Shopping centres, cinemas and parks want to sell soft ice cream where a staffed counter doesn't pay. They need an automated ice cream vending kiosk. The customer orders on a portrait touch screen with a 470 × 740 mm picture, pays by card, phone, banknote or coin, and receives a paper cup of soft ice cream with a choice of three sauces and three dry toppings. One attendant refills and cleans it daily. Every moving or sealing part that touches the mix must come out without tools. No customer may reach moving machinery, and ice cream must not run out when the power fails.

It stands indoors on a level floor, in rooms up to 32 °C, and is rolled into place. The cups are bought: rim 72 mm, foot 50 mm, height 78 mm, 7 mm more for each nested cup, in sleeves of 50.

The maker is a sheet-metal and welding shop. Its largest sheet is 3,000 × 1,500 mm, and all tooling together may cost €40,000.

| Target or limit | Value |
|---|---|
| Yearly volume | 200 |
| Size over everything | 1,200 wide, 1,050 deep, 2,150 mm high |
| Empty mass | 450 kg at most |
| Supply | 220 V, 2 kW at most |
| Cups on board | 200 or more |
| Mix on board | 18 L or more, kept at 1 to 5 °C |
| Order to hand-over | 40 s at most |
| Foot of the cup at hand-over | 500 to 800 mm above the floor |
| Served cup | 0.5 kg |
| Hand pressing down on the cup's support | 100 N |
| Closing force on a customer's hand | 60 N at most |
| Refrigerant-carrying parts | 20 bar |
| Factory cost | €7,500 at most |

---

**What the brief really loads**

The served cup weighs only 5 N. The attendant's hand, at 100 N, sizes the carrier. The other hard cases are the torque of freezing, the refrigerant's 20 bar, and 450 kg on an uneven floor, where two diagonal castors may carry everything. That is 225 kg each, or 240 kg with about 30 kg of fillings, so I buy four of 250 kg.

**Bringing the cup to six outlets**

Cup store, nozzle, sauces and toppings won't fit over one spot. A turntable spanning the 550 mm between the end stations would be about 625 mm across with its cup holders. It would fill the depth where the machinery stands, and still need a lift down to the customer. A jointed robot arm is too dear for a 0.5 kg cup.

So the outlets stand in one line, 170 mm behind the door's face, and a two-axis carrier runs beneath them: 560 mm sideways, with 5 mm to spare at each end, and 400 mm down. The lowered cup's foot stands 622 mm above the floor.

**Freezer above, compressor below**

A tank low down would be easy to fill but needs a mix pump, which is one more thing to strip daily. I put the tank above the freezing barrel and let gravity feed it. The price is a tank lip 1,610 mm above the floor and about 430 mm behind the door's face, so filling is done by jug. A short attendant can't see or wipe the tank's floor from the ground and would climb on whatever is at hand, so a steady, non-slip step, bought and loose, must come with each kiosk; its height has to be tried out, as has the reach from it to the tank's rear wall, about 830 mm behind the door's face, and its price counts towards the €7,500. The heavy condensing unit sits on the floor frame. A worm reducer turns the beater's motor sideways, which saves its length in depth.

**Two hundred cups under a roof**

One stack of 200 would be 78 + 199 × 7 = 1,471 mm tall. Standing on the cup deck at 1,219 mm, it would end at 2,690 mm. Four stacks of 55 in a turning magazine fit, and share one dropper. The tubes are only 250 mm high, so a 421 mm sleeve passes between them and the roof. Three geared scrolls hold the lowest rim and push off one cup a turn.

**The carrier's forces**

Both axes use 12 mm ball screws, 57 mm steppers and 15 mm profile rails. Belts need pulleys and tensioners of their own; with screws, both axes share drive, end and nut blocks.

- Sideways: about 8 kg at 2 m/s² needs 16 N plus friction; the drive is rated at 140 N. The 100 N push acts 184 mm ahead of two rails 100 mm apart, so it loads each carriage with about 185 N against a rating of 11.4 kN.
- Lift: 100 N of hand, 5 N of cup and about 20 N of moving parts make 125 N, against 220 N. The hand also tips the lift's single carriage, 39 mm long, with 100 N × 120 mm = 12 N m, or about 310 N at each end. A ball screw runs back, so this motor has a power-off brake.
- Cup spin: 0.5 kg at 36 mm radius, brought to 55 rpm in 0.1 s, needs 0.04 N m at most; the geared motor gives 0.48 N m.
- Magazine: three stacks of 0.22 kg sliding at 85 mm radius need about 0.2 N m; its worm motor gives 3.5 N m.

Release and augers get worm motors of 1 N m. Their real loads must be tested.

**Freezing and dispensing**

The motor's 0.75 kW at 1,400 rpm is 5.1 N m; through 10:1 at about 82% that gives 42 N m at the beater, and the reducer is rated at 77 N m. If the 16 mm spindle carried it all, it would see 16T/πd³ = 52 MPa. The inverter's load signal tells when the ice cream is firm.

I take 0.5 bar in the barrel. On the 96 mm bore that pushes the beater back with 360 N at most. The cradle's 4 mm rear wall alone would lean close to 1 mm at the axis, so two tie rods lead the thrust to the front flange.

The refrigerant jacket is 116 mm outside with a 2 mm wall: 2 MPa × 112 / (2 × 2) = 56 MPa hoop stress, against about 210 MPa at yield. A second circuit cools the tank, with a regulator holding its coil at −3 °C.

A 25 mm piston shuts the nozzle. Mix pressure loads it with at most 25 N, plus seal friction; the actuator gives 300 N. When power fails, a relay drops and a supercapacitor module drives the valve shut.

Four hand nuts free the dispensing head. The piston leaves its actuator by a pull pin, the nozzle comes out by a thumb screw, the beater and its three acetal blades slide out forwards, and the feed tube pulls up.

**Keeping hands out**

The chamber has a shutter towards the customer and a slot through roof and back for the arm. With the arm down, a gate closes the slot above it before the shutter opens, and a reed switch cuts the carrier's power while the shutter is open. Gaps of about 8 mm beside the arm and 11 mm below it remain. The shutter's driver is limited to 0.5 A, or 0.11 N m: 2π × 0.11 × 0.52 / 0.008 = 45 N. A contact edge and a light sensor back that up.

**What 200 a year allows**

Cost and tooling decide the processes.

- Frame: 40 × 40 × 3 mm steel tube, sawn and welded.
- Skins, brackets and decks: sheet, laser-cut and folded. The outer skin is split into halves, because a single wrap would be 5.7 m long.
- Mix tank: deep-drawn stainless steel. Here I spend tooling money, because 50 mm corners and a 25 mm floor radius can be wiped clean and a folded box can't.
- Most wetted and sliding parts: acetal and stainless steel, turned, milled or sawn.
- Cup scrolls: printed PA12. Their shape would need a costly mould for 600 a year.
- Carrier tracks: sawn from two extruded sections and milled only at the rail seats.

Screen, payment units, motors, reducer, actuators, condensing unit, pumps and power supplies are bought.

**Wires and water**

The deck under the freezer is a pan with a rim. Its cable openings have collars and lie beside the electrical tray, not above it. Cables cross the door's hinge and follow the carrier in clipped loops. A hose drains the deck into the lift-out drip tray. Board sockets accept the same plug only where pin-outs agree, but like leads, such as those of the three pumps or the three augers, can still be swapped, so their plugs and sockets need labels.

**Building and servicing it**

The frame and skins are welded and coated first. Condensing unit, electrical tray, deck, cup unit, freezer and tank follow. Then come beater and head, toppings and sauces, the bench-built carrier, and the chamber. The door is lowered onto two upright pins while standing open, and the rear panel closes the kiosk. Daily work is done through the front door, repairs also through the rear panel.

**Check against the brief**

| Target | Verdict |
|---|---|
| Order and payment | Met: 470 × 740 mm picture, cashless terminal, note and coin acceptors, three sauce pumps, three augers |
| Size | Met: 1,053 × 936 × 1,950 mm, with lock heads and payment bezel, against 1,200 × 1,050 × 2,150 mm |
| Mass | Design mass 380 kg; a sum by groups gives about 400 kg. To be weighed against 450 kg |
| 2 kW | To be tested: compressor 650 W, beater about 1,000 W, electronics about 300 W, together 1,950 W. Above 2,000 W the inverter must hold the beater back |
| Cups | Met: 4 × 55 = 220, against 200 |
| Mix | Met: 20 L against 18 L, standing 178 mm deep |
| 1 to 5 °C | To be tested at 32 °C, as must the freezing |
| 40 s | To be tested: moves take about 17 s, leaving 23 s for filling and topping |
| Hand-over height | Met: 622 mm, within 500 to 800 mm |
| 0.5 kg cup | Met: 125 N with the hand's push, against 220 N |
| 100 N push | The rails carry it. The drive is dead then, so the brake must hold 125 N × 0.01 m / (2π) = 0.2 N m; its torque has to be specified and tested |
| Closing force | Steady push met: 45 N at the screw, less the pane's weight, against 60 N. The blow at 120 mm/s must be measured, and the shutter slowed if it is harder |
| 20 bar | To be pressure-tested, above all at the jacket's unions |
| No tools for wetted moving or sealing parts | Missed at one place: the silicone sleeve between the tank's outlet and the barrel is trapped until the tank is lifted. Before release the outlet welded to the tank must become wider and hold a loose tube that pulls up together with its seals, with a catch worked by hand so that the feed tube can't drag it out of a full tank; whether these take up the offset between tank and barrel has to be tested |
| No reach to moving machinery | To be tested with a test finger, because of the gaps round the arm and 16 mm between door face and chamber roof; a gap that lets it reach a moving part must be narrowed |
| No ice cream runs out in a power cut | Met: the valve needs 1.5 s to shut, and the buffer lasts 10 s at 2 A, of which it takes 1.25 A |
| Sheet of 3,000 × 1,500 mm | Met: the longest blank, half the outer skin, is 2,855 × 833 mm |
| €40,000 of tooling | Not costed: press tools for the tank, extrusion dies and the drip tray's mould need quotes |
| €7,500 | Not costed; parts and hours must be added up. Folded sheet, shared axis blocks, steppers without encoders and printed scrolls serve it |

These weak spots stay open. The tank has no agitator or heat treatment, so hygiene rests on daily cleaning; the buyer must say whether his food inspectors allow that. The carrier's steppers each count from one home sensor and won't notice lost steps, so the control must recheck it at every order. There are no levelling feet. The right wall and the rear need free air; how much, the 32 °C test must show. The refrigerant, R404A, is barred from new equipment in some markets; the buyer must name his, and for those the condensing unit, valves and capillary must change. Step, labels and the wider tank outlet aren't in the model yet: it still has the narrow tank outlet with its trapped sleeve.

design.py (build123d, millimetres) builds the pieces and their assembly, and ends with product, the parts list, where each made piece names the folder of its shop programs. Its other words: bodies: what moves as one, the first standing still; joins: how the copies of a body hold; joints: a tree, each at 0 in the pose drawn; holds_by: the pair that keeps a setting, or hand, or load; flexible: thin and springy; stops: copies that meet at the end of a range; loops: pins that close a linkage; couples: gears, screws, belts and cables; cables: drawn only; order: each copy with the way it comes from, and how far; show: about six seconds of the product at work; slack: loose by nature, but captive; along: threaded on before the wire is fixed; prop: only held or worked on; yearly: how many are made in a year; spec: the ratings, loads, sizes and flows of such a product; drives: what moves each axis; tools: tool points with their payload; unit: two parts of one bought reducer or screw. Part 1 of 6:

FILE: design.py
"""Soft-serve vending kiosk: a freezer, a cup store and topping feeders over a two-axis cup carrier."""

import math
from contextlib import contextmanager

from build123d import *


# ---------------------------------------------------------------- cabinet
WIDTH, DEPTH, HEIGHT = 1050, 920, 1950
FLOOR, ROOF, CORNER = 50, 1935, 90  # the door's face stands above the roof
SKIN, FACE = 1.5, 2
EDGE_BREAK = 0.3  # on the skins' cut edges that a hand meets
DOOR_DEPTH, SEAM = 68, 4  # the seam lets the door's edge swing 2.5 clear of the shell
RIM, FRONT_RIM, REAR_RIM = 10, 3, 15
SIDE, MIDDLE = WIDTH / 2, (FLOOR + ROOF) / 2
CABINET_Y, REAR_Y = DOOR_DEPTH + SEAM, DEPTH - REAR_RIM
BEND_RADIUS = {1: 1.5, 1.2: 1.5, 1.5: 2, 2: 2.5, 3: 4, 4: 5}  # inside, by thickness
CLEAR = {3: 3.4, 4: 4.5, 5: 5.5, 6: 6.6, 8: 9}  # clearance holes by thread
SINK = {3: 6.8, 4: 9, 5: 11.2}  # countersinks by thread
PITCH = {3: 0.5, 4: 0.7, 5: 0.8, 6: 1, 8: 1.25, 10: 1.5}
CLINCH = {3: 4.2, 4: 5.4, 5: 6.4, 6: 8.7}  # holes of self-clinching nuts and standoffs, by thread
RIVET_NUT = {5: (7, 8.2), 6: (9, 10.2)}  # holes and countersinks of blind rivet nuts, by thread
TUBE, TUBE_WALL = 40, 3  # square tube of the frame
POST_X = SIDE - SKIN - TUBE / 2
SPAN = 2 * POST_X - TUBE
FRONT_ROW, MID_ROW, REAR_ROW = 165, 408.5, REAR_Y - SKIN - TUBE / 2  # rows of posts
FRAME_LOW, FRAME_HIGH = FLOOR + CORNER, ROOF - CORNER
BASE_Z = FRAME_LOW + TUBE
HEADER_L, HEADER_Z = 860, ROOF - SKIN - TUBE  # under the roof's front edge, which leaves the way to tank and cups free
DECK_Z, DECK_T, DECK_HALF, DECK_Y = 1090, 3, 478, (240, 900)
DECK_RIM, DECK_RIM_INSET, DECK_RIM_CORNER = (3, 15), 4, 18  # makes the deck a pan of 9 litres
DECK_COLLAR, DRAIN, DECK_DRAIN = (60, 2, 25), (16, 2, 25), (-455, 272)  # tubes round the cable openings, and drain stubs
SHELF_HOLES = (-240, -30, 240)  # for rivet nuts, in the rails that carry deck, tray and tank
BULKHEAD_Y = MID_ROW - TUBE / 2 - SKIN
CASTOR_X, CASTOR_Y, CASTOR_HOOD = 335, (112, 858), 76
CASTOR_PLATE, CASTOR_HOLES, CASTOR_WHEEL, CASTOR_TRAIL = (88, 72, 3), (70, 56), 38, 12
SKID_W, SKID_T, SKID_Y = 110, 4, (76, 900)
SERVICE, SERVICE_Z, SERVICE_LAP, PANEL_T = (800, 1560), 990, 30, 1.2  # rear opening
SERVICE_HOLES = (830, 490, 2, 4)  # pitches and counts
LOUVRE_L, LOUVRE_W, LOUVRE_H, LOUVRE_PITCH = 320, 14, 8, 24
LOUVRE_COLUMNS, LOUVRE_BANKS = (-180, 180), ((-720, 18), (-110, 4), (210, 4))  # first row and count of each bank
INTAKE, INTAKE_SLOT = (645, 345), (130, 8)  # air slots in the right wall
BAFFLE_Z, BAFFLE_WINDOW, BAFFLE_SLIT = (206, 498), (290, 266), 4  # leads that air to the condenser
INLET_AT, INLET_HOLE, INLET_BOLTS = (-456, 260), (24.5, 32), 42  # panel cut-out of an IEC 60320 C20 inlet
NOTE_AT, NOTE_BODY, NOTE_NOSE = (280, 880), (100, 240, 100), (86, 108)  # in the right wall
COIN_AT, COIN_BODY, COIN_NOSE = (280, 620), (60, 140, 100), (42, 102)  # in the right wall
STUD_BASE, STUD_L, LONG_STUD_L = (40, 20, 1.5), 10, 18  # spot-welded, so that no fastener shows outside
FRAME_EARTH, PANEL_EARTH, DOOR_EARTH = (-440, 205), (-300, 730), (-400, 680)  # x, z of studs that are masked from the paint
JAMB_CLIP, WALL_CLIP, MAINS_CLIP, DOOR_CLIP = (-492, 720), (-46, 580), (-444, 520), (-396, 520)  # x, z of the screws of cable clips
KEY_AT, KEY_HOLE = (-440, 1010), 22.5  # service key switch in the bulkhead
STOP_AT, STOP_HOLE, STOP_PLATE = (445, 1310), 22.3, (110, 70, 3)  # emergency stop, just inside the door
GROMMET_HOLE = 40
WALL_GROMMETS = ((-430, 940), (400, 940), (345, 940))  # x, z in the bulkhead
DECK_GROMMETS = ((-330, 520), (-330, 600), (430, 640), (430, 800), (-410, 720))  # all beside the electrical tray

# ---------------------------------------------------------------- door
FACE_Z = (FLOOR + HEIGHT) / 2
HATCH_X = 185  # centre of screen and pickup arch
SCREEN, SCREEN_Z = (470, 740), 1413
ARCH, ARCH_LOW, ARCH_CORNER, ARCH_BORDER = (394, 500), 411, 55, 10
SIGN, SIGN_AT, SIGN_GAP = (230, 492), (-347, 1473), 3
PAY, PAY_AT, PAY_CORNER, PAY_WINDOW, PAY_WINDOW_CORNER = (186, 300), (-357, 877), 45, (132, 236), 20
HALO_T, BEZEL_T, ACRYLIC_T = 12, 4, 3
STRIP_X, STRIP_Z, STRIP_W, STRIP_KNEE, STRIP_END, STRIP_LEAN = -142, 1003, 14, 752, 898, 49
STRIP_SLOT, STRIP_PITCH = (38, 8), 50  # the light comes through a row of slots, so that the face stays one sheet
PAY_HOLES = (160, 170)
SIGN_LAP, SIGN_DEPTH, SIGN_STUDS = 10, 17, (180, 556)
STAY, STAY_LUG, STAY_PIN, STAY_PINS = (24, 5), (30, 62, 12), (10, 6), ((-100, 50), (-60, 94))  # door stay; its pins on door and cabinet
RIB, RIB_SPAN, HINGE_RIB_X, RIB_Z = (40, 20), 570, -495, (76, HEADER_Z - STAY_LUG[2])
RIB_Y = FACE + RIB[1]
TIE_Z = (320, 1800)
MONITOR, GASKET_FREE, GASKET_T, VESA = (510, 780, 45), 2, 1.4, (200, 300)  # the straps squeeze the foam
PIVOT, HINGE_Z, HINGE_T, THRUST_T, DOOR_SWING = (-503, 103), (235, 1750), 15, 4, 110
PIVOT_D, PIVOT_L, PIVOT_BOSS, DOOR_LIFT = 12, 35, 13, 22  # the open door is lowered onto two upright dowels
NECK_R, NECK_W, NECK_START = 54, 18, 5  # gooseneck
LOCK_Y, TONGUE_Z, TONGUE_X, TONGUE = 116, (390, 1660), 504, (20, 4)
LOCK_ABOVE, HOOK, HOOK_ANGLES = TONGUE[1] / 2, (26, 36), (55, 108)  # a pull on the door passes through the plug's axis
SHUTTER, SHUTTER_LOW, SHUTTER_Y, SHUTTER_TRAVEL = (420, 527, 5), 385, 5.3, 330
GUIDE, GUIDE_Z, GUIDE_STUDS = (25, 11), (60, 930), (100, 495, 890)
GUIDE_OFF, GUIDE_STUD_OFF = SHUTTER[0] / 2 - 9.5, 17.5
SHUTTER_SCREW_Y, SHUTTER_LEAD, NUT_SHELF_Z, BRIDGE_T, BRIDGE_HOLE = 52, 8, 473, 3, 25
BUFFER = (24, 14, 20)  # polyurethane stop ring: outside, bore, length
HOME_GAP = 2.5  # the home sensors of X and Z stand back so far, for the ring to give
BRIDGE_Z = (NUT_SHELF_Z + BUFFER[2], NUT_SHELF_Z - BRIDGE_T - SHUTTER_TRAVEL - BUFFER[2])
SHUTTER_STOP_X, SHUTTER_BOLTS, SHUTTER_BOLT_Z = 35, (-30, 30), 400
SHUTTER_REED = (-36, -16)  # from the screw: interlock of the cup carrier
JUNCTION, JUNCTION_AT = (110, 80, 25), (-300, 600)

# ---------------------------------------------------------------- pickup chamber, which stands in the cabinet, and its inner gate
CHAMBER_HALF, CHAMBER_FRONT, CHAMBER_Y, CHAMBER_Z, CHAMBER_T = 200, 18, 245, (560, 905), 1.5
CHAMBER_LIP, CHAMBER_DRAIN, CHAMBER_EYES = 16, (-165, 200), ((170, 665), (50, 760))  # the drain lies over the drip tray
CHAMBER_BEAM, CHAMBER_STUDS = (65, 40, 4), (350, 21)
ARM_SLOT, ARM_SLOT_LOW = 114, 17
GATE_W, GATE_T, GATE_OFF, GATE_PLAY, GATE_TRAVEL = 150, 2, 2, 0.3, 150  # shuts the arm's slot before the shutter opens
GATE_GUIDE, GATE_GROOVE, GATE_STUD_OFF = (24, 8), 8, 16
GATE_TRACK_L, GATE_TRACK_AT, GATE_GUIDE_L, GATE_GUIDE_AT = 280, (60, 76), 130, (124, 696)  # on the roof (x, y) and on the back wall (x, z)
GATE_PIN, GATE_PINS, GATE_SPACER, GATE_EYES = (65, 94), 255, 10, (20, 12)  # actuator: its pin on the gate, pin to pin drawn in, and the thickness of its eyes

# ---------------------------------------------------------------- cup carrier
CUP_Y = 170  # the line on which the cup travels
CUP_RIM, CUP_TOP, CUP_FOOT, CUP_H, CUP_LIP, CUP_PITCH = 72, 67, 50, 78, 2.5, 7
X_TRAVEL, X_OVER, X_LEAD, X_AXIS_Z = 560, 5, 20, 750  # it runs past both end stations, so that they can be taught
Z_TRAVEL, Z_LEAD, Z_TO_CUP = 400, 10, 120
WEB, SEAT_W, SEAT_H, RAIL_OFF, Z_EDGE = 8, 16, 18, 50, 30  # extruded track
RAIL_PITCH, RAIL_H, CARRIAGE_H, CARRIAGE_HOLES = 60, 15, 28, 26  # profile rail 15
AXIS_H, BLOCK, DRIVE_L, END_L, RETAINER_T = 29, 58, 57, 16, 2
SCREW_D, JOURNAL, NUT_D, NUT_L, NUT_FLANGE, NUT_CIRCLE = 12, 8, 24, 28, 10, 32
NUT_BLOCK, BLOCK_BOLT, DRIVE_FEET, RETAINER_BOLT = (54, 34), 21, (-8, -32), 16
SEAT_608, SEAT_6802, SEAT_6805 = (22, 19), (23.98, 21), (36.98, 34)  # bearing seats, and the bores of their shoulders
PAIR_DEPTH, FLOAT_DEPTH, COUPLING_ROOM, WIDTH_6802, WIDTH_6805 = 14, 13.5, 40, 5, 7
NEMA23, NEMA23_HOLES, NEMA23_PILOT, NEMA17_HOLES = 56.4, 47.14, 38.1, 31
NUT_HOME = RETAINER_T + BUFFER[2] + NUT_FLANGE + NUT_L / 2
SLIDE_H = SEAT_H + CARRIAGE_H
SADDLE, SADDLE_OFF, SADDLE_BOLTS = (90, 180, 6), 14, ((-20, 28), 80)
TRACK_BOLTS, TRACK_BOLT_OFF = (110, 325, 540), 28
ARM_Z, ARM_T, ARM_HALF, ARM_BACK, ARM_BOLT = 1004, 10, 48, 104, 25
LIFT_PLATE, LIFT_REACH = (70, 10), 70
Z_SCREW_X, Z_SCREW_Y = HATCH_X + RAIL_OFF / 2, CUP_Y + Z_TO_CUP
Z_START = ARM_Z - LIFT_PLATE[0] / 2 - Z_TRAVEL - NUT_HOME
X_START = Z_SCREW_X - SADDLE_OFF + NUT_HOME + X_OVER
LIFT_CLIP, LOOP_CLIP_Z, TRACK_CLIP = 20, 820, (580, 10)  # cable clips on lift plate and Z track
MODULE, PINION_TEETH, WHEEL_TEETH, RING_TEETH, GEAR_W, BACKLASH = 1.5, 18, 54, 63, 8, 0.2
SPIN_CENTRES, SPIN_OFF = MODULE * (PINION_TEETH + WHEEL_TEETH) / 2, 7
HOLDER_FLOOR, HOLDER_DEPTH, HOLDER_GRIP, HOLDER_BOLT = 8, 32, 20, 7  # above the arm
GUARD, GUARD_BOLTS = (90, 16, 2.5), ((-41, -41), (41, -41), (-41, 83), (41, 83))
COVER_Y, COVER_H, COVER_BOLTS, COVER_EYE = (39, 92), 69, (54, 72), (24, 50)
HOOD_X, HOOD_Z, HOOD_BOLTS = (-410, 300), 850, (-370, -55, 260)
DRIP, DRIP_AT, DRIP_RAILS, DRIP_FLANGE, DRIP_SEAT_H = (540, 190, 45, 2), (-150, CUP_Y + 10), (-250, 50), 12, 16

# ---------------------------------------------------------------- freezer
FREEZER_X, BEATER_Z, VALVE_AHEAD, VALVE_TRAVEL = -135, 1200, 70, 30
BARREL_Y, BORE, BARREL_D, BARREL_L = CUP_Y + VALVE_AHEAD, 96, 102, 294
JACKET_D, JACKET_WALL, SPIRAL_PITCH, SPIRAL_TURNS, SPIRAL_Y = 116, 2, 15, 15, 280
SPIRAL_D, SPIRAL_T = 111.9, 3  # barrel and spiral are ground outside, and the jacket is honed
UNION_Y, UNION, LAGGING = (266, 518), (10, 50), (25, 256, 528)
FLANGE, FLANGE_BOLTS, STUD_SQUARE, MAST_W = (180, 170, 10), (154, 120), 104, 50
COVER_AT, COVER_L, FEED_Y, FEED_D = 530, 53, 550, 16  # rear cover and mix inlet
COVER_NOSE, NOSE_DEPTH = 62, 3  # the cover's nose centres the reducer
REDUCER_Y, REDUCER_W, WORM_OFF, WORM_RATIO, REDUCER_CIRCLE, MOTOR_OFF = COVER_AT + COVER_L - NOSE_DEPTH, 92, 50, 10, 85, 100
CRADLE_T, CRADLE_BOLTS = 4, [(x, y) for x in (-60, 60) for y in (300, 520)]
ROD_ACROSS, ROD_THREAD, ROD_EAR, CRADLE_NOTCH = 14, (8, 20), (10, 12), (60, 40)  # two tie rods lead the beater's thrust from the reducer back to the flange
ROD_X, ROD_Z, ROD_WASHER = FLANGE_BOLTS[0] / 2, FLANGE_BOLTS[1] / 2, (16, 8.4, 1.6)  # in line with the flange's upper screws
SPINDLE_D, SPINDLE_Y, DRIVE_END, DRIVE_FLATS, DRIVE_PLAY = 16, (230, 564), (25, 62), (18, 30), 0.3  # short and loose, so that it bears a slight tilt
SPIDER_Y, SPIDER_T, SPIDER_PITCH, SPIDER_ARM, SPIDER_EYE, BLADE_STOP_T = 272, 8, 136, 14, 18, 3
BLADE_L, BLADE_W, BLADE_T, BLADE_BEAD, BLADE_HEEL = 279, 23, 5, 9, (36, -7)  # each blade rocks on its bead, and the ice cream presses it on the wall
FLIGHT_D, FLIGHT_R, FLIGHT_PAD = 8, 26, 45
FLIGHT_TURNS = 2 - FLIGHT_PAD / 360  # from one side of a spider's widened arm to the other side of the next one's
FLIGHT_PITCH = SPIDER_PITCH / FLIGHT_TURNS
HEAD, HEAD_BOSS, HEAD_SPIGOT, HEAD_GROOVE = (136, 30), (50, 93), (95.6, 6.5), (54.5, 5, 3.1)
PUSHER_T, PUSHER_ROOT, PUSHER_VANE, PUSHER_RISE, PUSHER_BLEND = 25, 14, 34, 22, 6
PUSHER_Y, PUSHER_PIN, PUSHER_PIN_Y = SPIDER_Y - PUSHER_T, (4, 30), SPIDER_Y - 7
PUSHER_BORE, PUSHER_NOTCH = SPINDLE_D + 0.5, (PUSHER_PIN[1] + 3, PUSHER_PIN[0] + 1, 10)
NOZZLE_SCREW, NOZZLE_RING, NOZZLE_GROOVE, HEAD_MAGNET = 4.5, 10.5, 11.3, 8
NOZZLE_RELIEF, RELIEF_DEPTH = 26, 8  # lets the nozzle's O-ring pass the thumb screw's hole
HEAD_CORNER, HEAD_BEARING = 14, (SPINDLE_D + 0.2, 17.5)
VALVE_D, PORT_D, PORT_OFF = 25, 14, 41.5  # the port lies level with the barrel's floor, which drains through it
PISTON_Z, PISTON_PIN, PISTON_RINGS, PISTON_NOSE = 1145.5, 142.5, (3.5, 59), (18, 15.5)  # the nose sweeps the nozzle down to its star
ACTUATOR_PINS = 135  # pin to pin, drawn in
MAST_Z = PISTON_Z + PISTON_PIN + ACTUATOR_PINS + VALVE_TRAVEL
TANK, TANK_CORNER, TANK_FOOT, TANK_LIP, TANK_T = (320, 364, 200), 50, 25, 3, 1  # 20 litres stand 178 deep
TANK_RAIL_Z, FOAM, CASING_T, COIL_D = 1375, 25, 1.2, 8
TANK_Y, TANK_Z = (MID_ROW + REAR_ROW) / 2, TANK_RAIL_Z + CASING_T + FOAM + COIL_D
COIL_PITCH, COIL_Y, COIL_TAIL, COIL_RISE = 74, 140, 100, 170  # under the floor, with three hairpins up the end walls; the long tails keep the soldering off the foam
COIL_X, COIL_WALL, COIL_BEND = 1.5 * COIL_PITCH, (TANK[1] + COIL_D) / 2, TANK_FOOT + COIL_D / 2
HAIRPINS = [(k * COIL_PITCH + side * COIL_PITCH / 2, wall * COIL_WALL, z) for k, wall in ((-1, -1), (0, 1), (1, -1)) for side, z in ((-1, 0), (-1, COIL_RISE), (1, COIL_RISE), (1, 0))]
COIL = [(-COIL_X, COIL_Y, -COIL_TAIL), (-COIL_X, COIL_Y, 0), *HAIRPINS, (COIL_X, COIL_Y, 0), (COIL_X, COIL_Y, -COIL_TAIL)]
OUTLET_Z, OUTLET_BORE, FEED_LAGGING = (1249, TANK_Z + TANK_T), 12, (42, 110)  # the outlet is flush with the tank's floor
FEED_L, FEED_BORE, FEED_SPIGOT, FEED_GROOVE, FEED_HOLE = 190, 9, (13, 12), (10.6, 2), (3.5, 6)  # pull-out feed tube with 10.5 x 1.5 O-rings
TANK_PROBE, PROBE_HOLE, TANK_VENT, LID_KNOB = (0, 100), 20, (-100, 120), (0, -150)
LID_SEAL, LID_GAP = 8, 6.8  # the lid's weight squeezes the hollow cord by 15%
UNIT_AT, UNIT_HOLES, BASE_T = (265, 645), (390, 350), 4  # condensing unit
VALVES_AT = ((-330, 680), (-330, 760))  # solenoid valves on the deck

# ---------------------------------------------------------------- cups, toppings, sauces
DROP_X, STACK_R, CUP_DECK_Z, CUP_DECK_T, CUP_DECK_HALF = HATCH_X - X_TRAVEL + 2 * X_OVER, 85, 1215, 4, 115
CUP_FOOT_BOLTS, CUP_LEG, CUP_LEG_HALF, CUP_CABLES_Z = ((-80, 445), (80, 445)), 212, 102, 1143
CUP_TUBE = (90, 4, 250)  # a sleeve of 50 cups, 421 long, passes between tube and roof, and has 5 of play to find the dropper
TURRET_D, TURRET_T, TURRET_Z, HUB_CIRCLE = 270, 6, (1249, 1470), 38
TURRET_BLOCK, TURRET_BLOCK_CORNER, TURRET_BLOCK_OFF = (58, 40), 5, -11  # the outline of its motor's gearbox
TURRET_MARKS, TURRET_BLOCK_T, STACK_CUPS, DROPPER_CUPS = 33, 20, 55, 4
DROP_Z, DROP_T, DROP_BORE, COLLAR_D = 1170, 4, 74, 82
DROP_POSTS, STANDOFF_L = ((-72, -65), (72, -65), (-72, 72), (72, 72)), CUP_DECK_Z - DROP_Z
SCROLL_R, SCROLL_ANGLES = MODULE * (PINION_TEETH + RING_TEETH) / 2, (30, 150, 270)
SCROLL_CORE, SCROLL_SHELF, SCROLL_H, SHELF_H, SCROLL_MAGNET = 24, 27, 24.6, 12, 20
WEDGE_TOP, SCROLL_REST = 17.8, 240  # the scrolls stop with the stack on their wedges
WEDGE = [(27, 16.4), (7, 16), (-13, 9), (-15, 9), (-15, 16), (-27, 16), (-27, WEDGE_TOP), (27, WEDGE_TOP)]  # seen from the cup
WORM_HOLES = [(x, y) for x in (-35, 13) for y in (-15, 15)]  # of a 58 x 40 worm gear motor
AUGER_X, AUGER_Z, AUGER_BORE, STAND_Y, STAND_T = (25, 105, 185), 1150, 30, 290, 4  # 80 apart
AUGER_BLOCK, AUGER_BOLT, HOPPER_OFF, HOPPER = (76, 140, 20, 50), 29, 52, (70, 2, 450)
HOPPER_PLAY, STEADY_Z = 0.6, 1300  # the stand's top flange steadies the hoppers
WIRE_D, WIRE_R, WIRE_PITCH, WIRE_TURNS, FLAP_BOLT = 5, 11, 18, 5, 24
STAND_X, STAND_BOLTS = (-44, 230), ((65, 322), (145, 322))
SAUCE_X, SAUCE_BAR, SAUCE_BOLT, SPOUT, SPOUT_PITCH = -29, (26, 30, 142), 8, (6, 1, 70), 12
RACK_X, RACK_Y, RACK_T, PUMP_PITCH, PUMP_H, PUMP_BOLT = 362, (300, 592), 2, 70, 70, 27
RACK_BOLTS, BOTTLE, BOTTLE_Y = ((-70, 370), (70, 370)), (66, 150, 210), 511

# ---------------------------------------------------------------- electrical tray
TRAY_X, TRAY, TRAY_T = 100, (580, 506), 2
TRAY_Z = X_AXIS_Z + TRACK_BOLT_OFF + TUBE / 2
BOARD, BOARD_AT, BOARD_POSTS, BOARD_T, BOARD_LIFT = (250, 130), (-155, -135), (80, 120, 4, 2), 1.6, 10
MOTION_SUPPLY_AT, MOTION_SUPPLY_HOLES = (-165, 10), (150, 50)
SCREEN_SUPPLY_AT, SCREEN_SUPPLY_HOLES = (70, 10), (117, 77)
DRIVER, DRIVERS_AT = (106, 34, 76), ((0, -135), (48, -135), (96, -135))
COMPUTER, COMPUTER_AT = (110, 130, 45), (205, -135)
FILTER, FILTER_AT, INVERTER, INVERTER_AT = (70, 50, 35), (20, 140), (140, 80, 130), (185, 140)
DIN_L, DIN_AT, DIN_DEVICES = 230, (-160, 140), (-80, -30, 22, 76)  # top-hat rail 35 x 7.5 of the mains gear
LOW_DIN_L, LOW_DIN_AT, LOW_DIN_DEVICES = 150, (222, 15), (-57, -48, -39, -26, -9, 8, 39)  # and that of the 12 V and 24 V gear
SOCKET_PITCH, SOCKET_ROW = 13, 49  # keyed plugs along the board's long edges, alike only where their pin-outs are alike
SOCKET_ROWS = (
    ("door", "x home", "turret motor", "release motor", "turret sensor", "scroll sensor", "auger 1", "auger 2", "auger 3", "z home", "brake", "spin", "cup sensor", "chamber", "gate", "x step", "z step", "shutter step"),
    ("actuator", "head switch", "barrel probe", "tank probe", "barrel valve", "tank valve", "compressor", "drives", "pump 1", "pump 2", "pump 3", "door switch", "shutter switch", "stop button", "inverter", "computer", "motor supply", "supply"),
)
SOCKETS = {name: (SOCKET_PITCH * (k - (len(row) - 1) / 2), side * SOCKET_ROW) for side, row in zip((-1, 1), SOCKET_ROWS) for k, name in enumerate(row)}

UP, DOWN, LEFT, RIGHT, FRONT, REAR = (0, 0, 1), (0, 0, -1), (-1, 0, 0), (1, 0, 0), (0, -1, 0), (0, 1, 0)
CUT = Mode.SUBTRACT
ON, UNDER = (Align.CENTER, Align.CENTER, Align.MIN), (Align.CENTER, Align.CENTER, Align.MAX)


# ================================================================ features
def at(point, up=UP, along=None):
    """A place: local z along up, local x along along."""
    return Location(Plane(origin=point, x_dir=along or (REAR if up in (LEFT, RIGHT) else RIGHT), z_dir=up))


def grid(dx, dy, nx=2, ny=2, centre=(0, 0)):
    return [(centre[0] + dx * (i - (nx - 1) / 2), centre[1] + dy * (j - (ny - 1) / 2)) for i in range(nx) for j in range(ny)]


def polar(r, angle):
    return r * math.cos(math.radians(angle)), r * math.sin(math.radians(angle))


def circle_of(d, count, start=0):
    return [polar(d / 2, start + k * 360 / count) for k in range(count)]


def level(points, z):
    return [(x, y, z) for x, y in points]


def block(x0, x1, y0, y1, z0, z1, mode=Mode.ADD):
    with Locations(((x0 + x1) / 2, (y0 + y1) / 2, (z0 + z1) / 2)):
        Box(abs(x1 - x0), abs(y1 - y0), abs(z1 - z0), mode=mode)


def boss(d, points, height, up=UP):
    with Locations(*[at(p, up) for p in points]):
        Cylinder(d / 2, height, align=ON)


def holes(d, points, depth, up=UP, sink=0):
    """Holes with their mouths at the points, on a face that looks along up."""
    with Locations(*[at(p, up) for p in points]):
        Cylinder(d / 2, depth, align=UNDER, mode=CUT)
        if sink:
            Cone(d / 2, sink / 2, (sink - d) / 2, align=UNDER, mode=CUT)


def blind_hole(d, point, depth, up):
    """A hole that ends in the drill's point."""
    holes(d, [point], depth, up)
    with Locations(at(point, up) * Pos(0, 0, -depth)):
        Cone(0, d / 2, 0.3 * d, align=UNDER, mode=CUT)


def outline(points, plane=Plane.XY):
    with BuildSketch(plane) as sketch:
        with BuildLine():
            Polyline(*points, close=True)
        make_face()
    return sketch.sketch


def fan_of(start, end):
    return outline([(0, 0), *[polar(60, start + (end - start) * k / 4) for k in range(5)]])


def turned(outside, inside=None):
    """Revolves about z; both lines are (radius, z) and run from the low end to the high end."""
    inside = inside or [(0, outside[0][1]), (0, outside[-1][1])]
    revolve(outline([*outside, *inside[::-1]], Plane.XZ), Axis.Z)


def folded(points, t, plane, radius=None):
    """The section of a sheet t thick that is folded at right angles; the points are the corners of its middle line."""
    r = BEND_RADIUS[t] if radius is None else radius
    corners = [Vector(*p) for p in points]
    ways = [(b - a).normalized() for a, b in zip(corners, corners[1:])]
    lefts = [Vector(-w.Y, w.X) * (t / 2) for w in ways]
    with BuildSketch(plane) as sketch:
        with BuildLine():
            for side in (1, -1):
                here = corners[0] + lefts[0] * side
                for k, corner in enumerate(corners[1:-1]):
                    turn = ways[k].cross(ways[k + 1]).Z
                    bend = r if turn * side > 0 else r + t
                    tip = corner + (lefts[k] + lefts[k + 1]) * side
                    Line(here, tip - ways[k] * bend)
                    here = tip + ways[k + 1] * bend
                    TangentArc(tip - ways[k] * bend, here, tangent=ways[k])
                Line(here, corners[-1] + lefts[-1] * side)
            Line(corners[0] + lefts[0], corners[0] - lefts[0])
            Line(corners[-1] + lefts[-1], corners[-1] - lefts[-1])
        make_face()
    return sketch.sketch


def fold_along_x(points, t, x0, x1):
    extrude(folded(points, t, Plane.YZ.offset(x0)), x1 - x0, dir=RIGHT)


def fold_along_y(points, t, y0, y1, radius=None):
    extrude(folded(points, t, Plane.XZ.offset(-y0), radius), y1 - y0, dir=REAR)


def rounded(size, radius, z=0, centre=(0, 0)):
    with BuildSketch(Plane.XY.offset(z)) as sketch:
        with Locations(centre):
            RectangleRounded(size[0], size[1], radius)
    return sketch.sketch


def grown(size, by):
    return size[0] + 2 * by, size[1] + 2 * by


def flatted(d, across, z, both=False):
    """A round section with a flat toward +x, or with two."""
    with BuildSketch(Plane.XY.offset(z)) as sketch:
        Circle(d / 2)
        with Locations((0 if both else (across - d) / 2, 0)):
            Rectangle(across, d + 1, mode=Mode.INTERSECT)
    return sketch.sketch


def gear(teeth, z=0, phase=0):
    """Involute teeth of 20 degrees; one tooth points along phase."""
    pitch = MODULE * teeth / 2
    base, tip, root = pitch * math.cos(math.radians(20)), pitch + MODULE, pitch - 1.25 * MODULE
    involute = lambda r: math.degrees(math.tan(a := math.acos(base / r)) - a)
    half = lambda r: 90 / teeth - math.degrees(BACKLASH / 2 / pitch) + involute(pitch) - involute(r)
    low = max(base, root)
    flank = (low, (low + tip) / 2, tip)
    with BuildSketch(Plane.XY.offset(z)) as sketch:
        with BuildLine():
            edges = []
            for k in range(teeth):
                mid = phase + k * 360 / teeth
                for side in (-1, 1):
                    edges.append(Edge.make_three_point_arc(*[polar(r, mid + side * half(r)) for r in flank]))
                    if low > root:
                        edges.append(Edge.make_line(polar(root, mid + side * half(low)), polar(low, mid + side * half(low))))
                edges.append(Edge.make_line(polar(tip, mid - half(tip)), polar(tip, mid + half(tip))))
                edges.append(Edge.make_line(polar(root, mid + half(low)), polar(root, mid + 360 / teeth - half(low))))
            add(edges)
        make_face()
    return sketch.sketch


def wound(radius, pitch, turns, d=0, section=None):
    """A right-handed coil about z that starts on +x; of round wire, or of strip (radial, axial)."""
    with BuildPart() as coil:
        with BuildLine() as path:
            Helix(pitch, pitch * turns, radius)
        with BuildSketch(Plane(path.line @ 0, x_dir=RIGHT, z_dir=REAR)):
            Rectangle(*section) if section else Circle(d / 2)
        sweep(path=path.line, is_frenet=True)
    return coil.part


def piped(points, d, radius, wall=0):
    with BuildPart() as pipe:
        with BuildLine() as path:
            FilletPolyline(*points, radius=radius)
        with BuildSketch(Plane(path.line @ 0, z_dir=path.line % 0)):
            Circle(d / 2)
            if wall:
                Circle(d / 2 - wall, mode=CUT)
        sweep(path=path.line)
    return pipe.part


def tube(d, wall, length):
    with BuildPart() as part:
        with BuildSketch():
            Circle(d / 2)
            Circle(d / 2 - wall, mode=CUT)
        extrude(amount=length)
    return part.part


def box_tube(w, h, z0, z1):
    """Rectangular steel tube along z."""
    extrude(rounded((w, h), TUBE_WALL + 1, z0), z1 - z0)
    extrude(rounded(grown((w, h), -TUBE_WALL), 1, z0), z1 - z0, mode=CUT)


def slab(w, h, t):
    with BuildPart() as part:
        Box(w, h, t, align=ON)
    return part.part


def break_edges(edges, size):
    """With a size of 0 the sheet stays as it is cut, before deburring."""
    if size:
        chamfer(edges, size)


def cut_outs(face):
    return [edge for wire in face.inner_wires() for edge in wire.edges()]


def frame_of(size, width, t, radius):
    with BuildPart() as part:
        extrude(rounded(size, radius), t)
        extrude(rounded(grown(size, -width), max(radius - width, 1)), t, mode=CUT)
    return part.part


# ================================================================ cabinet
def plain_tube(length):
    with BuildPart() as part:
        box_tube(TUBE, TUBE, -length / 2, length / 2)
    return part.part


def make_post():
    return plain_tube(FRAME_HIGH - FRAME_LOW)


def make_cross_rail():
    return plain_tube(SPAN)


def make_short_rail():
    return plain_tube(MID_ROW - FRONT_ROW - TUBE)


def make_side_rail():
    return plain_tube(REAR_ROW - MID_ROW - TUBE)


def make_header():
    return plain_tube(HEADER_L)


def rivet_nut_holes(size, points, up):
    holes(RIVET_NUT[size][0], points, TUBE_WALL, up, RIVET_NUT[size][1])


def make_shelf_rail():
    with BuildPart() as rail:
        box_tube(TUBE, TUBE, -SPAN / 2, SPAN / 2)
        rivet_nut_holes(6, [(0, TUBE / 2, x) for x in SHELF_HOLES], REAR)
    return rail.part


def make_track_rail():
    with BuildPart() as rail:
        add(make_shelf_rail())
        rivet_nut_holes(6, [(-TUBE / 2, 0, X_START - s) for s in TRACK_BOLTS], LEFT)
    return rail.part


def castor_holes(x):
    return [p for y in CASTOR_Y for p in grid(*CASTOR_HOLES, centre=(x, y))]


def make_skid():
    half, high = (SKID_W - SKID_T) / 2, FRAME_LOW - FLOOR - SKIN
    with BuildPart() as skid:
        fold_along_y([(-half, high), (-half, SKID_T / 2), (half, SKID_T / 2), (half, high)], SKID_T, *SKID_Y)
        holes(CLINCH[6], level(castor_holes(0), SKID_T), SKID_T)
    return skid.part


def make_base_plate():
    with BuildPart() as plate:
        extrude(rounded((UNIT_HOLES[0] + 36, REAR_ROW - MID_ROW + 24), 6), BASE_T)
        holes(CLEAR[8], level(grid(*UNIT_HOLES), BASE_T), BASE_T)
    return plate.part


def make_air_baffle():
    web, edge, (low, high) = POST_X - (TUBE - SKIN) / 2, SIDE - SKIN - BAFFLE_SLIT, BAFFLE_Z
    with BuildPart() as baffle:  # the insect screen is drawn up through the slit at the wall
        fold_along_y([(edge, high - SKIN / 2), (web, high - SKIN / 2), (web, low + SKIN / 2), (edge, low + SKIN / 2)], SKIN, MID_ROW + TUBE / 2, REAR_ROW - TUBE / 2)
        with BuildSketch(Plane((web, UNIT_AT[1], (low + high) / 2), x_dir=REAR, z_dir=RIGHT)):
            RectangleRounded(*BAFFLE_WINDOW, 10)
        extrude(amount=SKIN, both=True, mode=CUT)
    return baffle.part


def make_bulkhead():
    with BuildPart() as wall:
        block(-POST_X, POST_X, BASE_Z, DECK_Z - DECK_T - 2, 0, SKIN)
        holes(CLEAR[6], [(X_START - s, X_AXIS_Z + u, SKIN) for s in TRACK_BOLTS for u in (-TRACK_BOLT_OFF, TRACK_BOLT_OFF)], SKIN)
        holes(GROMMET_HOLE, level(WALL_GROMMETS, SKIN), SKIN)
        holes(3.2, level([(x, HOOD_Z + 20) for x in HOOD_BOLTS] + [WALL_CLIP], SKIN), SKIN)
        holes(KEY_HOLE, [(*KEY_AT, SKIN)], SKIN)
        block(KEY_AT[0] - 1.6, KEY_AT[0] + 1.6, KEY_AT[1], KEY_AT[1] + 13, 0, SKIN, CUT)  # notch of a 22 mm panel switch
    return wall.part


def half_wrap(side, y0, y1):
    """Half of the cabinet's outline in sheet, with its seams in the middle of roof and floor."""
    x, z = side * (SIDE - SKIN / 2), (ROOF - FLOOR - SKIN) / 2
    fold_along_y([(0, -z), (x, -z), (x, z), (0, z)], SKIN, y0, y1, CORNER - SKIN)


def seam_edges(wrap, end):
    """Both edges of a half wrap's front end (0) or rear end (-1), which lie at the door's seam."""
    return [edge for edge in wrap.edges().group_by(Axis.Y)[end] if edge.length > 2 * SKIN]


def make_left_shell(edge_break=EDGE_BREAK):
    with BuildPart() as shell:
        half_wrap(-1, CABINET_Y, REAR_Y)
        break_edges(seam_edges(shell, 0), edge_break)
        holes(CLEAR[6], level(castor_holes(-CASTOR_X), FLOOR - MIDDLE), SKIN, DOWN)
    return shell.part


def make_right_shell(edge_break=EDGE_BREAK):
    with BuildPart() as shell:
        half_wrap(1, CABINET_Y, REAR_Y)
        break_edges(seam_edges(shell, 0), edge_break)
        holes(CLEAR[6], level(castor_holes(CASTOR_X), FLOOR - MIDDLE), SKIN, DOWN)
        with BuildSketch(Plane((SIDE, 0, -MIDDLE), x_dir=REAR, z_dir=RIGHT)):
            with Locations(*[(LOCK_Y, z + LOCK_ABOVE) for z in TONGUE_Z]):  # double-D holes of 19 mm cam locks
                add(flatted(19.2, 16.2, 0, both=True))
            with Locations(*grid(INTAKE_SLOT[0] + 14, 2 * INTAKE_SLOT[1] - 2, 2, 20, INTAKE)):
                SlotOverall(*INTAKE_SLOT)
            for place, nose in ((NOTE_AT, NOTE_NOSE), (COIN_AT, COIN_NOSE)):
                with Locations(place):
                    RectangleRounded(*grown(nose, 0.5), 2)
        extrude(amount=-SKIN, mode=CUT)
        break_edges(cut_outs(shell.faces().sort_by(Axis.X)[-1]), edge_break)
    return shell.part


INNER = grown((WIDTH, ROOF - FLOOR), -SKIN - 0.1)  # what fits inside the shell


def make_jamb():
    with BuildPart() as jamb:
        with BuildSketch():
            RectangleRounded(*INNER, CORNER - SKIN)
            RectangleRounded(SPAN, INNER[1] - 2 * TUBE, CORNER - TUBE, mode=CUT)
            necks = [z - MIDDLE + (HINGE_T + DOOR_LIFT) / 2 for z in HINGE_Z]
            with Locations(*[(PIVOT[0] + 36, z) for z in necks]):  # bridges round the goosenecks
                RectangleRounded(90, 60 + DOOR_LIFT, 10)
            with Locations(*[(PIVOT[0] + 10, z) for z in necks]):
                RectangleRounded(108, HINGE_T + DOOR_LIFT + 8, 2, mode=CUT)
            with Locations(*[(TONGUE_X, z - MIDDLE + LOCK_ABOVE) for z in TONGUE_Z]):  # these slots keep the shut door from being lifted
                RectangleRounded(TONGUE[0] + 6, TONGUE[1] + 8, 2, mode=CUT)
        extrude(amount=FACE)
        holes(3.4, [(JAMB_CLIP[0], JAMB_CLIP[1] - MIDDLE, FACE)], FACE)
    return jamb.part


def make_rear_wall():
    with BuildPart() as wall:
        with BuildSketch():
            RectangleRounded(*INNER, CORNER - SKIN)
            with Locations((0, SERVICE_Z - MIDDLE)):
                RectangleRounded(*SERVICE, 20, mode=CUT)
            with Locations((INLET_AT[0], INLET_AT[1] - MIDDLE)):
                RectangleRounded(*INLET_HOLE, 1, mode=CUT)
        extrude(amount=SKIN)
        holes(CLINCH[5], level(grid(*SERVICE_HOLES, centre=(0, SERVICE_Z - MIDDLE)), SKIN), SKIN)
        holes(2.3, level(grid(0, INLET_BOLTS, 1, 2, (INLET_AT[0], INLET_AT[1] - MIDDLE)), SKIN), SKIN)
    return wall.part


LOUVRES = [(x, first + k * LOUVRE_PITCH) for x in LOUVRE_COLUMNS for first, count in LOUVRE_BANKS for k in range(count)]


def louvre(z, edge_break=0):
    """The wedge under a louvre's hood, which is open toward -y."""
    l, w, h = LOUVRE_L / 2, LOUVRE_W / 2, LOUVRE_H
    with BuildPart() as hood:
        extrude(outline([(-w, z), (w, z), (-w, z + h)], Plane.YZ), l, both=True)
        extrude(outline([(-l, z), (l, z), (l - h, z + h), (h - l, z + h)], Plane.XZ), w, both=True, mode=Mode.INTERSECT)
        break_edges(hood.edges().group_by(Axis.Y)[0].sort_by(Axis.Z)[1:], edge_break)
    return hood.part


def make_service_panel():
    with BuildPart() as panel:
        Box(*grown(SERVICE, SERVICE_LAP), PANEL_T, align=ON)
        break_edges(panel.edges().filter_by(Plane.XY), EDGE_BREAK)
        holes(CLEAR[5], level(grid(*SERVICE_HOLES), PANEL_T), PANEL_T)
        hood, hollow = louvre(PANEL_T, EDGE_BREAK), louvre(0)
        with Locations(*LOUVRES):
            add(hood)
            add(hollow, mode=CUT)
    return panel.part


def rim(height, t):
    with BuildPart() as hoop:
        add(frame_of((WIDTH, height), RIM, t, CORNER))
        block(-0.25, 0.25, -height / 2, RIM - height / 2, 0, t, CUT)  # the bar's ends meet underneath
    return hoop.part


def make_front_rim():
    return rim(HEIGHT - FLOOR, FRONT_RIM)


def make_rear_rim():
    return rim(ROOF - FLOOR, REAR_RIM)


def make_hinge_plate():
    wall, post = SKIN - SIDE - PIVOT[0], FRONT_ROW - TUBE / 2 - PIVOT[1]
    with BuildPart() as plate:
        extrude(outline([(wall, -16), (14, -16), (26, 4), (26, 26), (19, post), (wall, post)]), HINGE_T, dir=UP)
        holes(PIVOT_D - 0.02, [(0, 0, HINGE_T)], HINGE_T)
    return plate.part


def make_stop_plate():
    with BuildPart() as plate:
        extrude(rounded(STOP_PLATE, 8, centre=(20, 0)), STOP_PLATE[2])
        holes(STOP_HOLE, [(0, 0, STOP_PLATE[2])], STOP_PLATE[2])
    return plate.part


DECK = (2 * DECK_HALF, DECK_Y[1] - DECK_Y[0])


def make_deck():
    with BuildPart() as deck:
        extrude(rounded(DECK, 6, centre=(0, sum(DECK_Y) / 2)), DECK_T)
        holes(DRAIN[0] + 0.2, [(*DECK_DRAIN, DECK_T)], DECK_T)
        holes(CLEAR[6], level(DECK_BOLTS + [(FREEZER_X + x, y) for x, y in CRADLE_BOLTS], DECK_T), DECK_T)
        holes(GROMMET_HOLE, level(DECK_GROMMETS, DECK_T), DECK_T)
        holes(CLINCH[6], level(UNIT_BOLTS, DECK_T), DECK_T)
        holes(CLINCH[4], level(VALVE_BOLTS, DECK_T), DECK_T)
    return deck.part


DECK_BOLTS = [(x, y) for x in SHELF_HOLES[::2] for y in (MID_ROW, REAR_ROW)]
UNIT_BOLTS = [(DROP_X + x, y) for x, y in CUP_FOOT_BOLTS] + list(STAND_BOLTS) + [(RACK_X + x, y) for x, y in RACK_BOLTS]
VALVE_BOLTS = [p for place in VALVES_AT for p in grid(0, 44, 1, 2, place)]


def make_deck_rim():
    size, (t, high) = grown(DECK, -DECK_RIM_INSET), DECK_RIM
    with BuildPart() as hoop:
        add(frame_of(size, t, high, DECK_RIM_CORNER))
        block(-0.25, 0.25, -size[1] / 2, t - size[1] / 2, 0, high, CUT)  # the bar's ends are welded together
    return hoop.part


def make_deck_collar():
    return tube(*DECK_COLLAR)


def make_drain_stub():
    return tube(*DRAIN)


def make_drip_hood():
    with BuildPart() as hood:
        fold_along_x([(-0.5, 35), (-0.5, 0), (-50, 0), (-50, 12)], 1, *HOOD_X)
        holes(CLEAR[4], [(x, -1, 20) for x in HOOD_BOLTS], 1, FRONT)
    return hood.part


def tub(size, depth, corner, foot, z, taper=0):
    """A solid with round corners that hangs from z."""
    with BuildPart() as body:
        extrude(rounded(size, corner, z), -depth, taper=taper)
        fillet(body.edges().group_by(Axis.Z)[0], foot)
    return body.part


def drip_well(inset):
    """The tray's outer face (inset 0) or inner face, as a solid."""
    length, width, high, _ = DRIP
    return tub(grown((length, width), -DRIP_FLANGE - inset), high - inset, 30 - inset, 12 - inset, high, 5)


def make_drip_tray():
    length, width, high, t = DRIP
    with BuildPart() as tray:
        add(drip_well(0))
        block(-length / 2, length / 2, -width / 2, width / 2, high - t, high)
        add(drip_well(t), mode=CUT)
    return tray.part


def make_tray_seat():
    t, high, (x, y) = SKIN, DRIP_SEAT_H, grown((DRIP[0] / 2, DRIP[1] / 2), (SKIN / 2 - DRIP_FLANGE) / 2)
    with BuildPart() as seat:  # the drip tray drops in between its four lips
        fold_along_y([(-x, high), (-x, t / 2), (x, t / 2), (x, high)], t, 5 - y, y - 5)
        fold_along_x([(-y, high), (-y, t / 2), (y, t / 2), (y, high)], t, 5 - x, x - 5)
    return seat.part


# ================================================================ door
def arch(inset):
    """The pickup arch, drawn in by inset; its lower edge lies at y = inset."""
    half, spring = ARCH[0] / 2 - inset, ARCH[1] - ARCH[0] / 2
    with BuildSketch() as sketch:
        with BuildLine():
            FilletPolyline((-half, spring), (-half, inset), (half, inset), (half, spring), radius=ARCH_CORNER - inset)
            ThreePointArc((half, spring), (0, spring + half), (-half, spring))
        make_face()
    return sketch.sketch


def strip(width):
    """The light strip, whose ends lean to the left."""
    lean = math.atan2(STRIP_LEAN, STRIP_END - STRIP_KNEE)
    past = (width - STRIP_W) / 2
    end = (-STRIP_LEAN - past * math.sin(lean), STRIP_END + past * math.cos(lean))
    edge = lambda w: [(end[0] + w * math.cos(lean), end[1] + w * math.sin(lean)), (w, STRIP_KNEE + w * math.tan(lean / 2))]
    upper = edge(width / 2)[::-1] + edge(-width / 2)
    return outline(upper + [(x, -y) for x, y in upper[::-1]])


def strip_slots():
    """Places along the light strip's middle line."""
    lean = math.degrees(math.atan2(STRIP_LEAN, STRIP_END - STRIP_KNEE))
    straight = [Pos(*spot) for spot in grid(0, STRIP_PITCH, 1, 2 * STRIP_KNEE // STRIP_PITCH)]
    ends = [Pos(0, s * STRIP_KNEE) * Rot(0, 0, s * lean) * Pos(0, s * (k + 0.5) * STRIP_PITCH) for s in (-1, 1) for k in range(3)]
    return [Pos(STRIP_X, STRIP_Z - FACE_Z) * spot for spot in straight + ends]

def make_door_face(edge_break=EDGE_BREAK):
    with BuildPart() as face:
        with BuildSketch():
            RectangleRounded(WIDTH, HEIGHT - FLOOR, CORNER)
            with Locations((0, -FACE_Z)):
                with Locations((HATCH_X, SCREEN_Z)):
                    RectangleRounded(*SCREEN, 1, mode=CUT)
                with Locations(SIGN_AT):
                    RectangleRounded(*SIGN, 1, mode=CUT)
                with Locations(PAY_AT):
                    RectangleRounded(*PAY_WINDOW, PAY_WINDOW_CORNER, mode=CUT)
                    with GridLocations(*PAY_HOLES, 2, 2):
                        Circle(CLEAR[4] / 2, mode=CUT)
            add(Pos(HATCH_X, ARCH_LOW - FACE_Z) * arch(ARCH_BORDER - 1), mode=CUT)
            with Locations(*strip_slots()):
                SlotOverall(*STRIP_SLOT, 90, mode=CUT)
        extrude(amount=FACE, dir=UP)
        inside, *_, outside = face.faces().sort_by(Axis.Z)
        break_edges([*cut_outs(outside), *inside.outer_wire().edges()], edge_break)  # the outline's rear edge lies bare above the roof
    return face.part


def make_door_band(edge_break=EDGE_BREAK):
    with BuildPart() as band:
        half_wrap(1, FACE, DOOR_DEPTH)
        break_edges(seam_edges(band, -1), edge_break)
    return band.part


def make_hinge_rib():
    with BuildPart() as rib:
        box_tube(*RIB, 0, FRAME_HIGH - FRAME_LOW)
    return rib.part


STRAP_Z = (SCREEN_Z - VESA[1] / 2, SCREEN_Z + VESA[1] / 2)
RIB_BOLT_Z = (BRIDGE_Z[0] + BRIDGE_HOLE, BRIDGE_Z[1] - BRIDGE_HOLE, *STRAP_Z)
RIB_X = (HATCH_X - RIB_SPAN / 2, HATCH_X + RIB_SPAN / 2)
RIB_EDGE = (RIB_SPAN + RIB[0]) / 2


def make_door_rib():
    with BuildPart() as rib:
        box_tube(*RIB, 0, RIB_Z[1] - RIB_Z[0])
        rivet_nut_holes(5, [(0, RIB[1] / 2, z - RIB_Z[0]) for z in RIB_BOLT_Z], REAR)
    return rib.part


def make_door_tie():
    with BuildPart() as tie:
        box_tube(*RIB, 0, RIB_X[0] - HINGE_RIB_X + RIB[0])
    return tie.part


def make_gooseneck():
    rib, half = RIB_Y - PIVOT[1], NECK_W / 2
    with BuildPart() as neck:
        with BuildSketch() as sketch:
            Circle(NECK_R + half)
            Circle(NECK_R - half, mode=CUT)
            add(outline([(0, 0), polar(200, -100), polar(200, -45), polar(200, NECK_START)]), mode=Mode.INTERSECT)
            with Locations(Rot(0, 0, NECK_START)):
                with Locations((NECK_R / 2, 0)):
                    SlotCenterToCenter(NECK_R, NECK_W)
            Circle(PIVOT_BOSS)
            add(outline([(-9, rib), (25, rib), (25, -NECK_R + 2), (-9, -NECK_R + 2)]))
        extrude(amount=HINGE_T, dir=UP)
        holes(PIVOT_D + 0.1, [(0, 0, HINGE_T)], HINGE_T)
    return neck.part


def make_lock_tongue():
    rib, half, t = RIB_X[1] - RIB[0] / 2 - TONGUE_X + 4, TONGUE[0] / 2, TONGUE[1]
    end, window = LOCK_Y - 14, (8, HOOK[1] - HOOK[0] + 3)
    with BuildPart() as tongue:  # its shoulder stops the door on the jamb
        extrude(outline([(rib, RIB_Y), (half, RIB_Y), (half, end - 3), (half - 3, end), (3 - half, end), (-half, end - 3), (-half, CABINET_Y), (-2 * half, CABINET_Y), (rib, 36)]), t, dir=UP)
        extrude(rounded(window, 1, centre=(0, LOCK_Y - HOOK[0] + 0.5 - window[1] / 2)), t, mode=CUT)  # the cam's hook swings down into this window
    return tongue.part


STAY_SHUT = Vector(STAY_PINS[1]) - Vector(STAY_PINS[0])
STAY_OPEN = Vector(STAY_PINS[1]) - Vector(PIVOT) - (Vector(STAY_PINS[0]) - Vector(PIVOT)).rotate(Axis.Z, -DOOR_SWING)


def make_door_stay():
    (width, t), play = STAY, 0.4
    near, far = STAY_SHUT.length - 6, STAY_OPEN.length - play / 2
    with BuildPart() as stay:  # the slot's end meets the cabinet's pin when the door is wide open
        with BuildSketch():
            with Locations(((far + 6) / 2, 0)):
                SlotCenterToCenter(far + 6, width)
            with Locations(((near + far) / 2, 0)):
                SlotCenterToCenter(far - near, STAY_PIN[0] + play, mode=CUT)
            Circle((STAY_PIN[0] + play) / 2, mode=CUT)
        extrude(amount=t)
    return stay.part


def make_stay_lug():
    with BuildPart() as lug:
        extrude(rounded(STAY_LUG, 3, centre=(0, FACE - STAY_PINS[0][1] + STAY_LUG[1] / 2)), STAY_LUG[2])
        holes(8, [(0, 0, STAY_LUG[2])], STAY_LUG[2])
    return lug.part


def make_arch_border():
    with BuildPart() as border:
        extrude(arch(0), ACRYLIC_T, dir=UP)
        extrude(arch(ARCH_BORDER), ACRYLIC_T, dir=UP, mode=CUT)
    return border.part


def make_light_strip():
    with BuildPart() as diffuser:
        extrude(strip(STRIP_W), ACRYLIC_T, dir=UP)
    return diffuser.part


def half_strip(width, t):
    with BuildPart() as half:
        extrude(strip(width), t / 2, both=True)
        split(bisect_by=Plane.XZ.offset(-0.25), keep=Keep.BOTTOM)
    return half.part


def make_strip_backing():
    return half_strip(STRIP_W + 24, ACRYLIC_T)


def make_sign():
    return slab(*grown(SIGN, -SIGN_GAP), ACRYLIC_T)


def make_sign_backing():
    return slab(*grown(SIGN, SIGN_LAP), ACRYLIC_T)


def make_sign_tray():
    half, riser, end = SIGN[0] / 2 + SIGN_LAP, SIGN[1] / 2 + SIGN_LAP + 4, SIGN_STUDS[1] / 2 + 12
    with BuildPart() as tray:
        fold_along_x([(-end, -0.5), (-riser, -0.5), (-riser, -SIGN_DEPTH - 0.5), (riser, -SIGN_DEPTH - 0.5), (riser, -0.5), (end, -0.5)], 1, -half, half)
        holes(5, level(grid(*SIGN_STUDS), 0), 1)
    return tray.part


def pay_frame(t):
    extrude(rounded(PAY, PAY_CORNER), t)
    extrude(rounded(PAY_WINDOW, PAY_WINDOW_CORNER), t, mode=CUT)


def make_payment_halo():
    with BuildPart() as halo:  # light guide of the lit edge
        pay_frame(HALO_T)
        holes(4, level(grid(*PAY_HOLES), HALO_T), HALO_T)
    return halo.part


def make_payment_bezel():
    with BuildPart() as bezel:
        pay_frame(BEZEL_T)
    return bezel.part


def make_screen_gasket():
    return frame_of(grown(SCREEN, 16), 15, GASKET_FREE, 3)


def make_screen_strap():
    riser, back = MONITOR[0] / 2 + 6, FACE + GASKET_T + MONITOR[2]
    with BuildPart() as strap:
        with BuildSketch():
            add(folded([(-RIB_EDGE, RIB_Y + 1), (-riser, RIB_Y + 1), (-riser, back + 1), (riser, back + 1), (riser, RIB_Y + 1), (RIB_EDGE, RIB_Y + 1)], 2, Plane.XY))
        extrude(amount=20, both=True)
        holes(CLEAR[5], [(s * RIB_SPAN / 2, RIB_Y + 2, 0) for s in (-1, 1)], 2, REAR)
        holes(CLEAR[6], [(s * VESA[0] / 2, back + 2, 0) for s in (-1, 1)], 2, REAR)
    return strap.part


def make_shutter():
    with BuildPart() as pane:
        Box(*SHUTTER, align=(Align.CENTER, Align.MIN, Align.MIN))
        holes(CLEAR[4], [(x, SHUTTER_BOLT_Z - SHUTTER_LOW, SHUTTER[2]) for x in SHUTTER_BOLTS], SHUTTER[2])
    return pane.part


def make_soft_edge():
    return slab(SHUTTER[0] - 24, 8, SHUTTER[2])


GUIDE_SECTION = [(0, 0), (GUIDE[0], 0), (GUIDE[0], GUIDE[1]), (0, GUIDE[1]), (0, 7.1), (10, 7.1), (10, 1.5), (0, 1.5)]


def make_shutter_guide():
    half = (GUIDE_Z[1] - GUIDE_Z[0]) / 2
    with BuildPart() as guide:
        extrude(outline(GUIDE_SECTION), half, both=True)
        holes(5, [(GUIDE_STUD_OFF, GUIDE[1], z - GUIDE_Z[0] - half) for z in GUIDE_STUDS], GUIDE[1], REAR)
    return guide.part


def make_shutter_bridge():
    rib = RIB_Y - SHUTTER_SCREW_Y
    with BuildPart() as bridge:
        fold_along_x([(rib + BRIDGE_T / 2, BRIDGE_HOLE + 16), (rib + BRIDGE_T / 2, BRIDGE_T / 2), (14, BRIDGE_T / 2)], BRIDGE_T, -RIB_EDGE, RIB_EDGE)
        extrude(rounded((110, 40), 6, centre=(0, 6)), BRIDGE_T)
        holes(CLEAR[5], [(s * RIB_SPAN / 2, rib + BRIDGE_T, BRIDGE_HOLE) for s in (-1, 1)], BRIDGE_T, REAR)
        holes(22.3, [(0, 0, BRIDGE_T)], BRIDGE_T)  # NEMA 17 pilot
        holes(CLEAR[3], level(grid(NEMA17_HOLES, NEMA17_HOLES), BRIDGE_T), BRIDGE_T)
        holes(8, [(-SHUTTER_STOP_X, 0, BRIDGE_T)], BRIDGE_T)
    return bridge.part


def make_shutter_bracket():
    pane = SHUTTER_Y + SHUTTER[2] - SHUTTER_SCREW_Y
    with BuildPart() as bracket:
        fold_along_x([(pane + BRIDGE_T / 2, SHUTTER_LOW + 3 - NUT_SHELF_Z), (pane + BRIDGE_T / 2, -BRIDGE_T / 2), (16, -BRIDGE_T / 2)], BRIDGE_T, -50, 50)
        holes(CLINCH[4], [(x, pane + BRIDGE_T, SHUTTER_BOLT_Z - NUT_SHELF_Z) for x in SHUTTER_BOLTS], BRIDGE_T, REAR)
        holes(10.4, [(0, 0, 0)], BRIDGE_T)
        holes(3, level(circle_of(16, 2), 0), BRIDGE_T)
    return bracket.part


def make_screw_steady():
    with BuildPart() as steady:
        extrude(rounded((42, 42), 4), 6)
        holes(8.3, [(0, 0, 6)], 6)
        holes(3, level(grid(NEMA17_HOLES, NEMA17_HOLES), 6), 6)
    return steady.part


# ================================================================ pickup chamber: x from its middle
def eye_holes(centre, t, up):
    """Window and screw holes of a photoelectric sensor."""
    holes(9, [centre], t, up)
    holes(CLEAR[3], [(*centre[:2], centre[2] + dz) for dz in (-12, 12)], t, up)


def make_chamber():
    t, high = CHAMBER_T, CHAMBER_Z[1] - CHAMBER_Z[0]
    wall, bend = CHAMBER_HALF + t / 2, t + BEND_RADIUS[t] + 0.5
    with BuildPart() as chamber:  # the corners of its front lip are welded shut
        fold_along_y([(-wall, high), (-wall, t / 2), (wall, t / 2), (wall, high)], t, CHAMBER_FRONT + bend, CHAMBER_Y)
        fold_along_x([(CHAMBER_FRONT + t / 2, CHAMBER_LIP), (CHAMBER_FRONT + t / 2, t / 2), (CHAMBER_FRONT + bend, t / 2)], t, bend - t - CHAMBER_HALF, CHAMBER_HALF + t - bend)
        for s in (-1, 1):
            block(s * CHAMBER_HALF, s * (CHAMBER_HALF + t), CHAMBER_FRONT, CHAMBER_FRONT + bend, bend, high)
        holes(DRAIN[0] + 0.2, [(*CHAMBER_DRAIN, t)], t)
        for y, z in CHAMBER_EYES:
            eye_holes((CHAMBER_HALF, y, z - CHAMBER_Z[0]), t, LEFT)
    return chamber.part


TRACK_STUDS = grid(GATE_TRACK_L / 2 - 20, 0, 3, 1, (GATE_TRACK_AT[0], GATE_TRACK_AT[1] - GATE_STUD_OFF))
GUIDE_STUDS_ON_BACK = [p for s in (-1, 1) for p in grid(GATE_GUIDE_L - 40, 0, 2, 1, (s * GATE_GUIDE_AT[0], GATE_GUIDE_AT[1] - GATE_STUD_OFF))]
GATE_ANCHOR = (GATE_PIN[0] - GATE_PINS, GATE_PIN[1])
GATE_TOP = CHAMBER_Z[1] + GATE_OFF + GATE_T
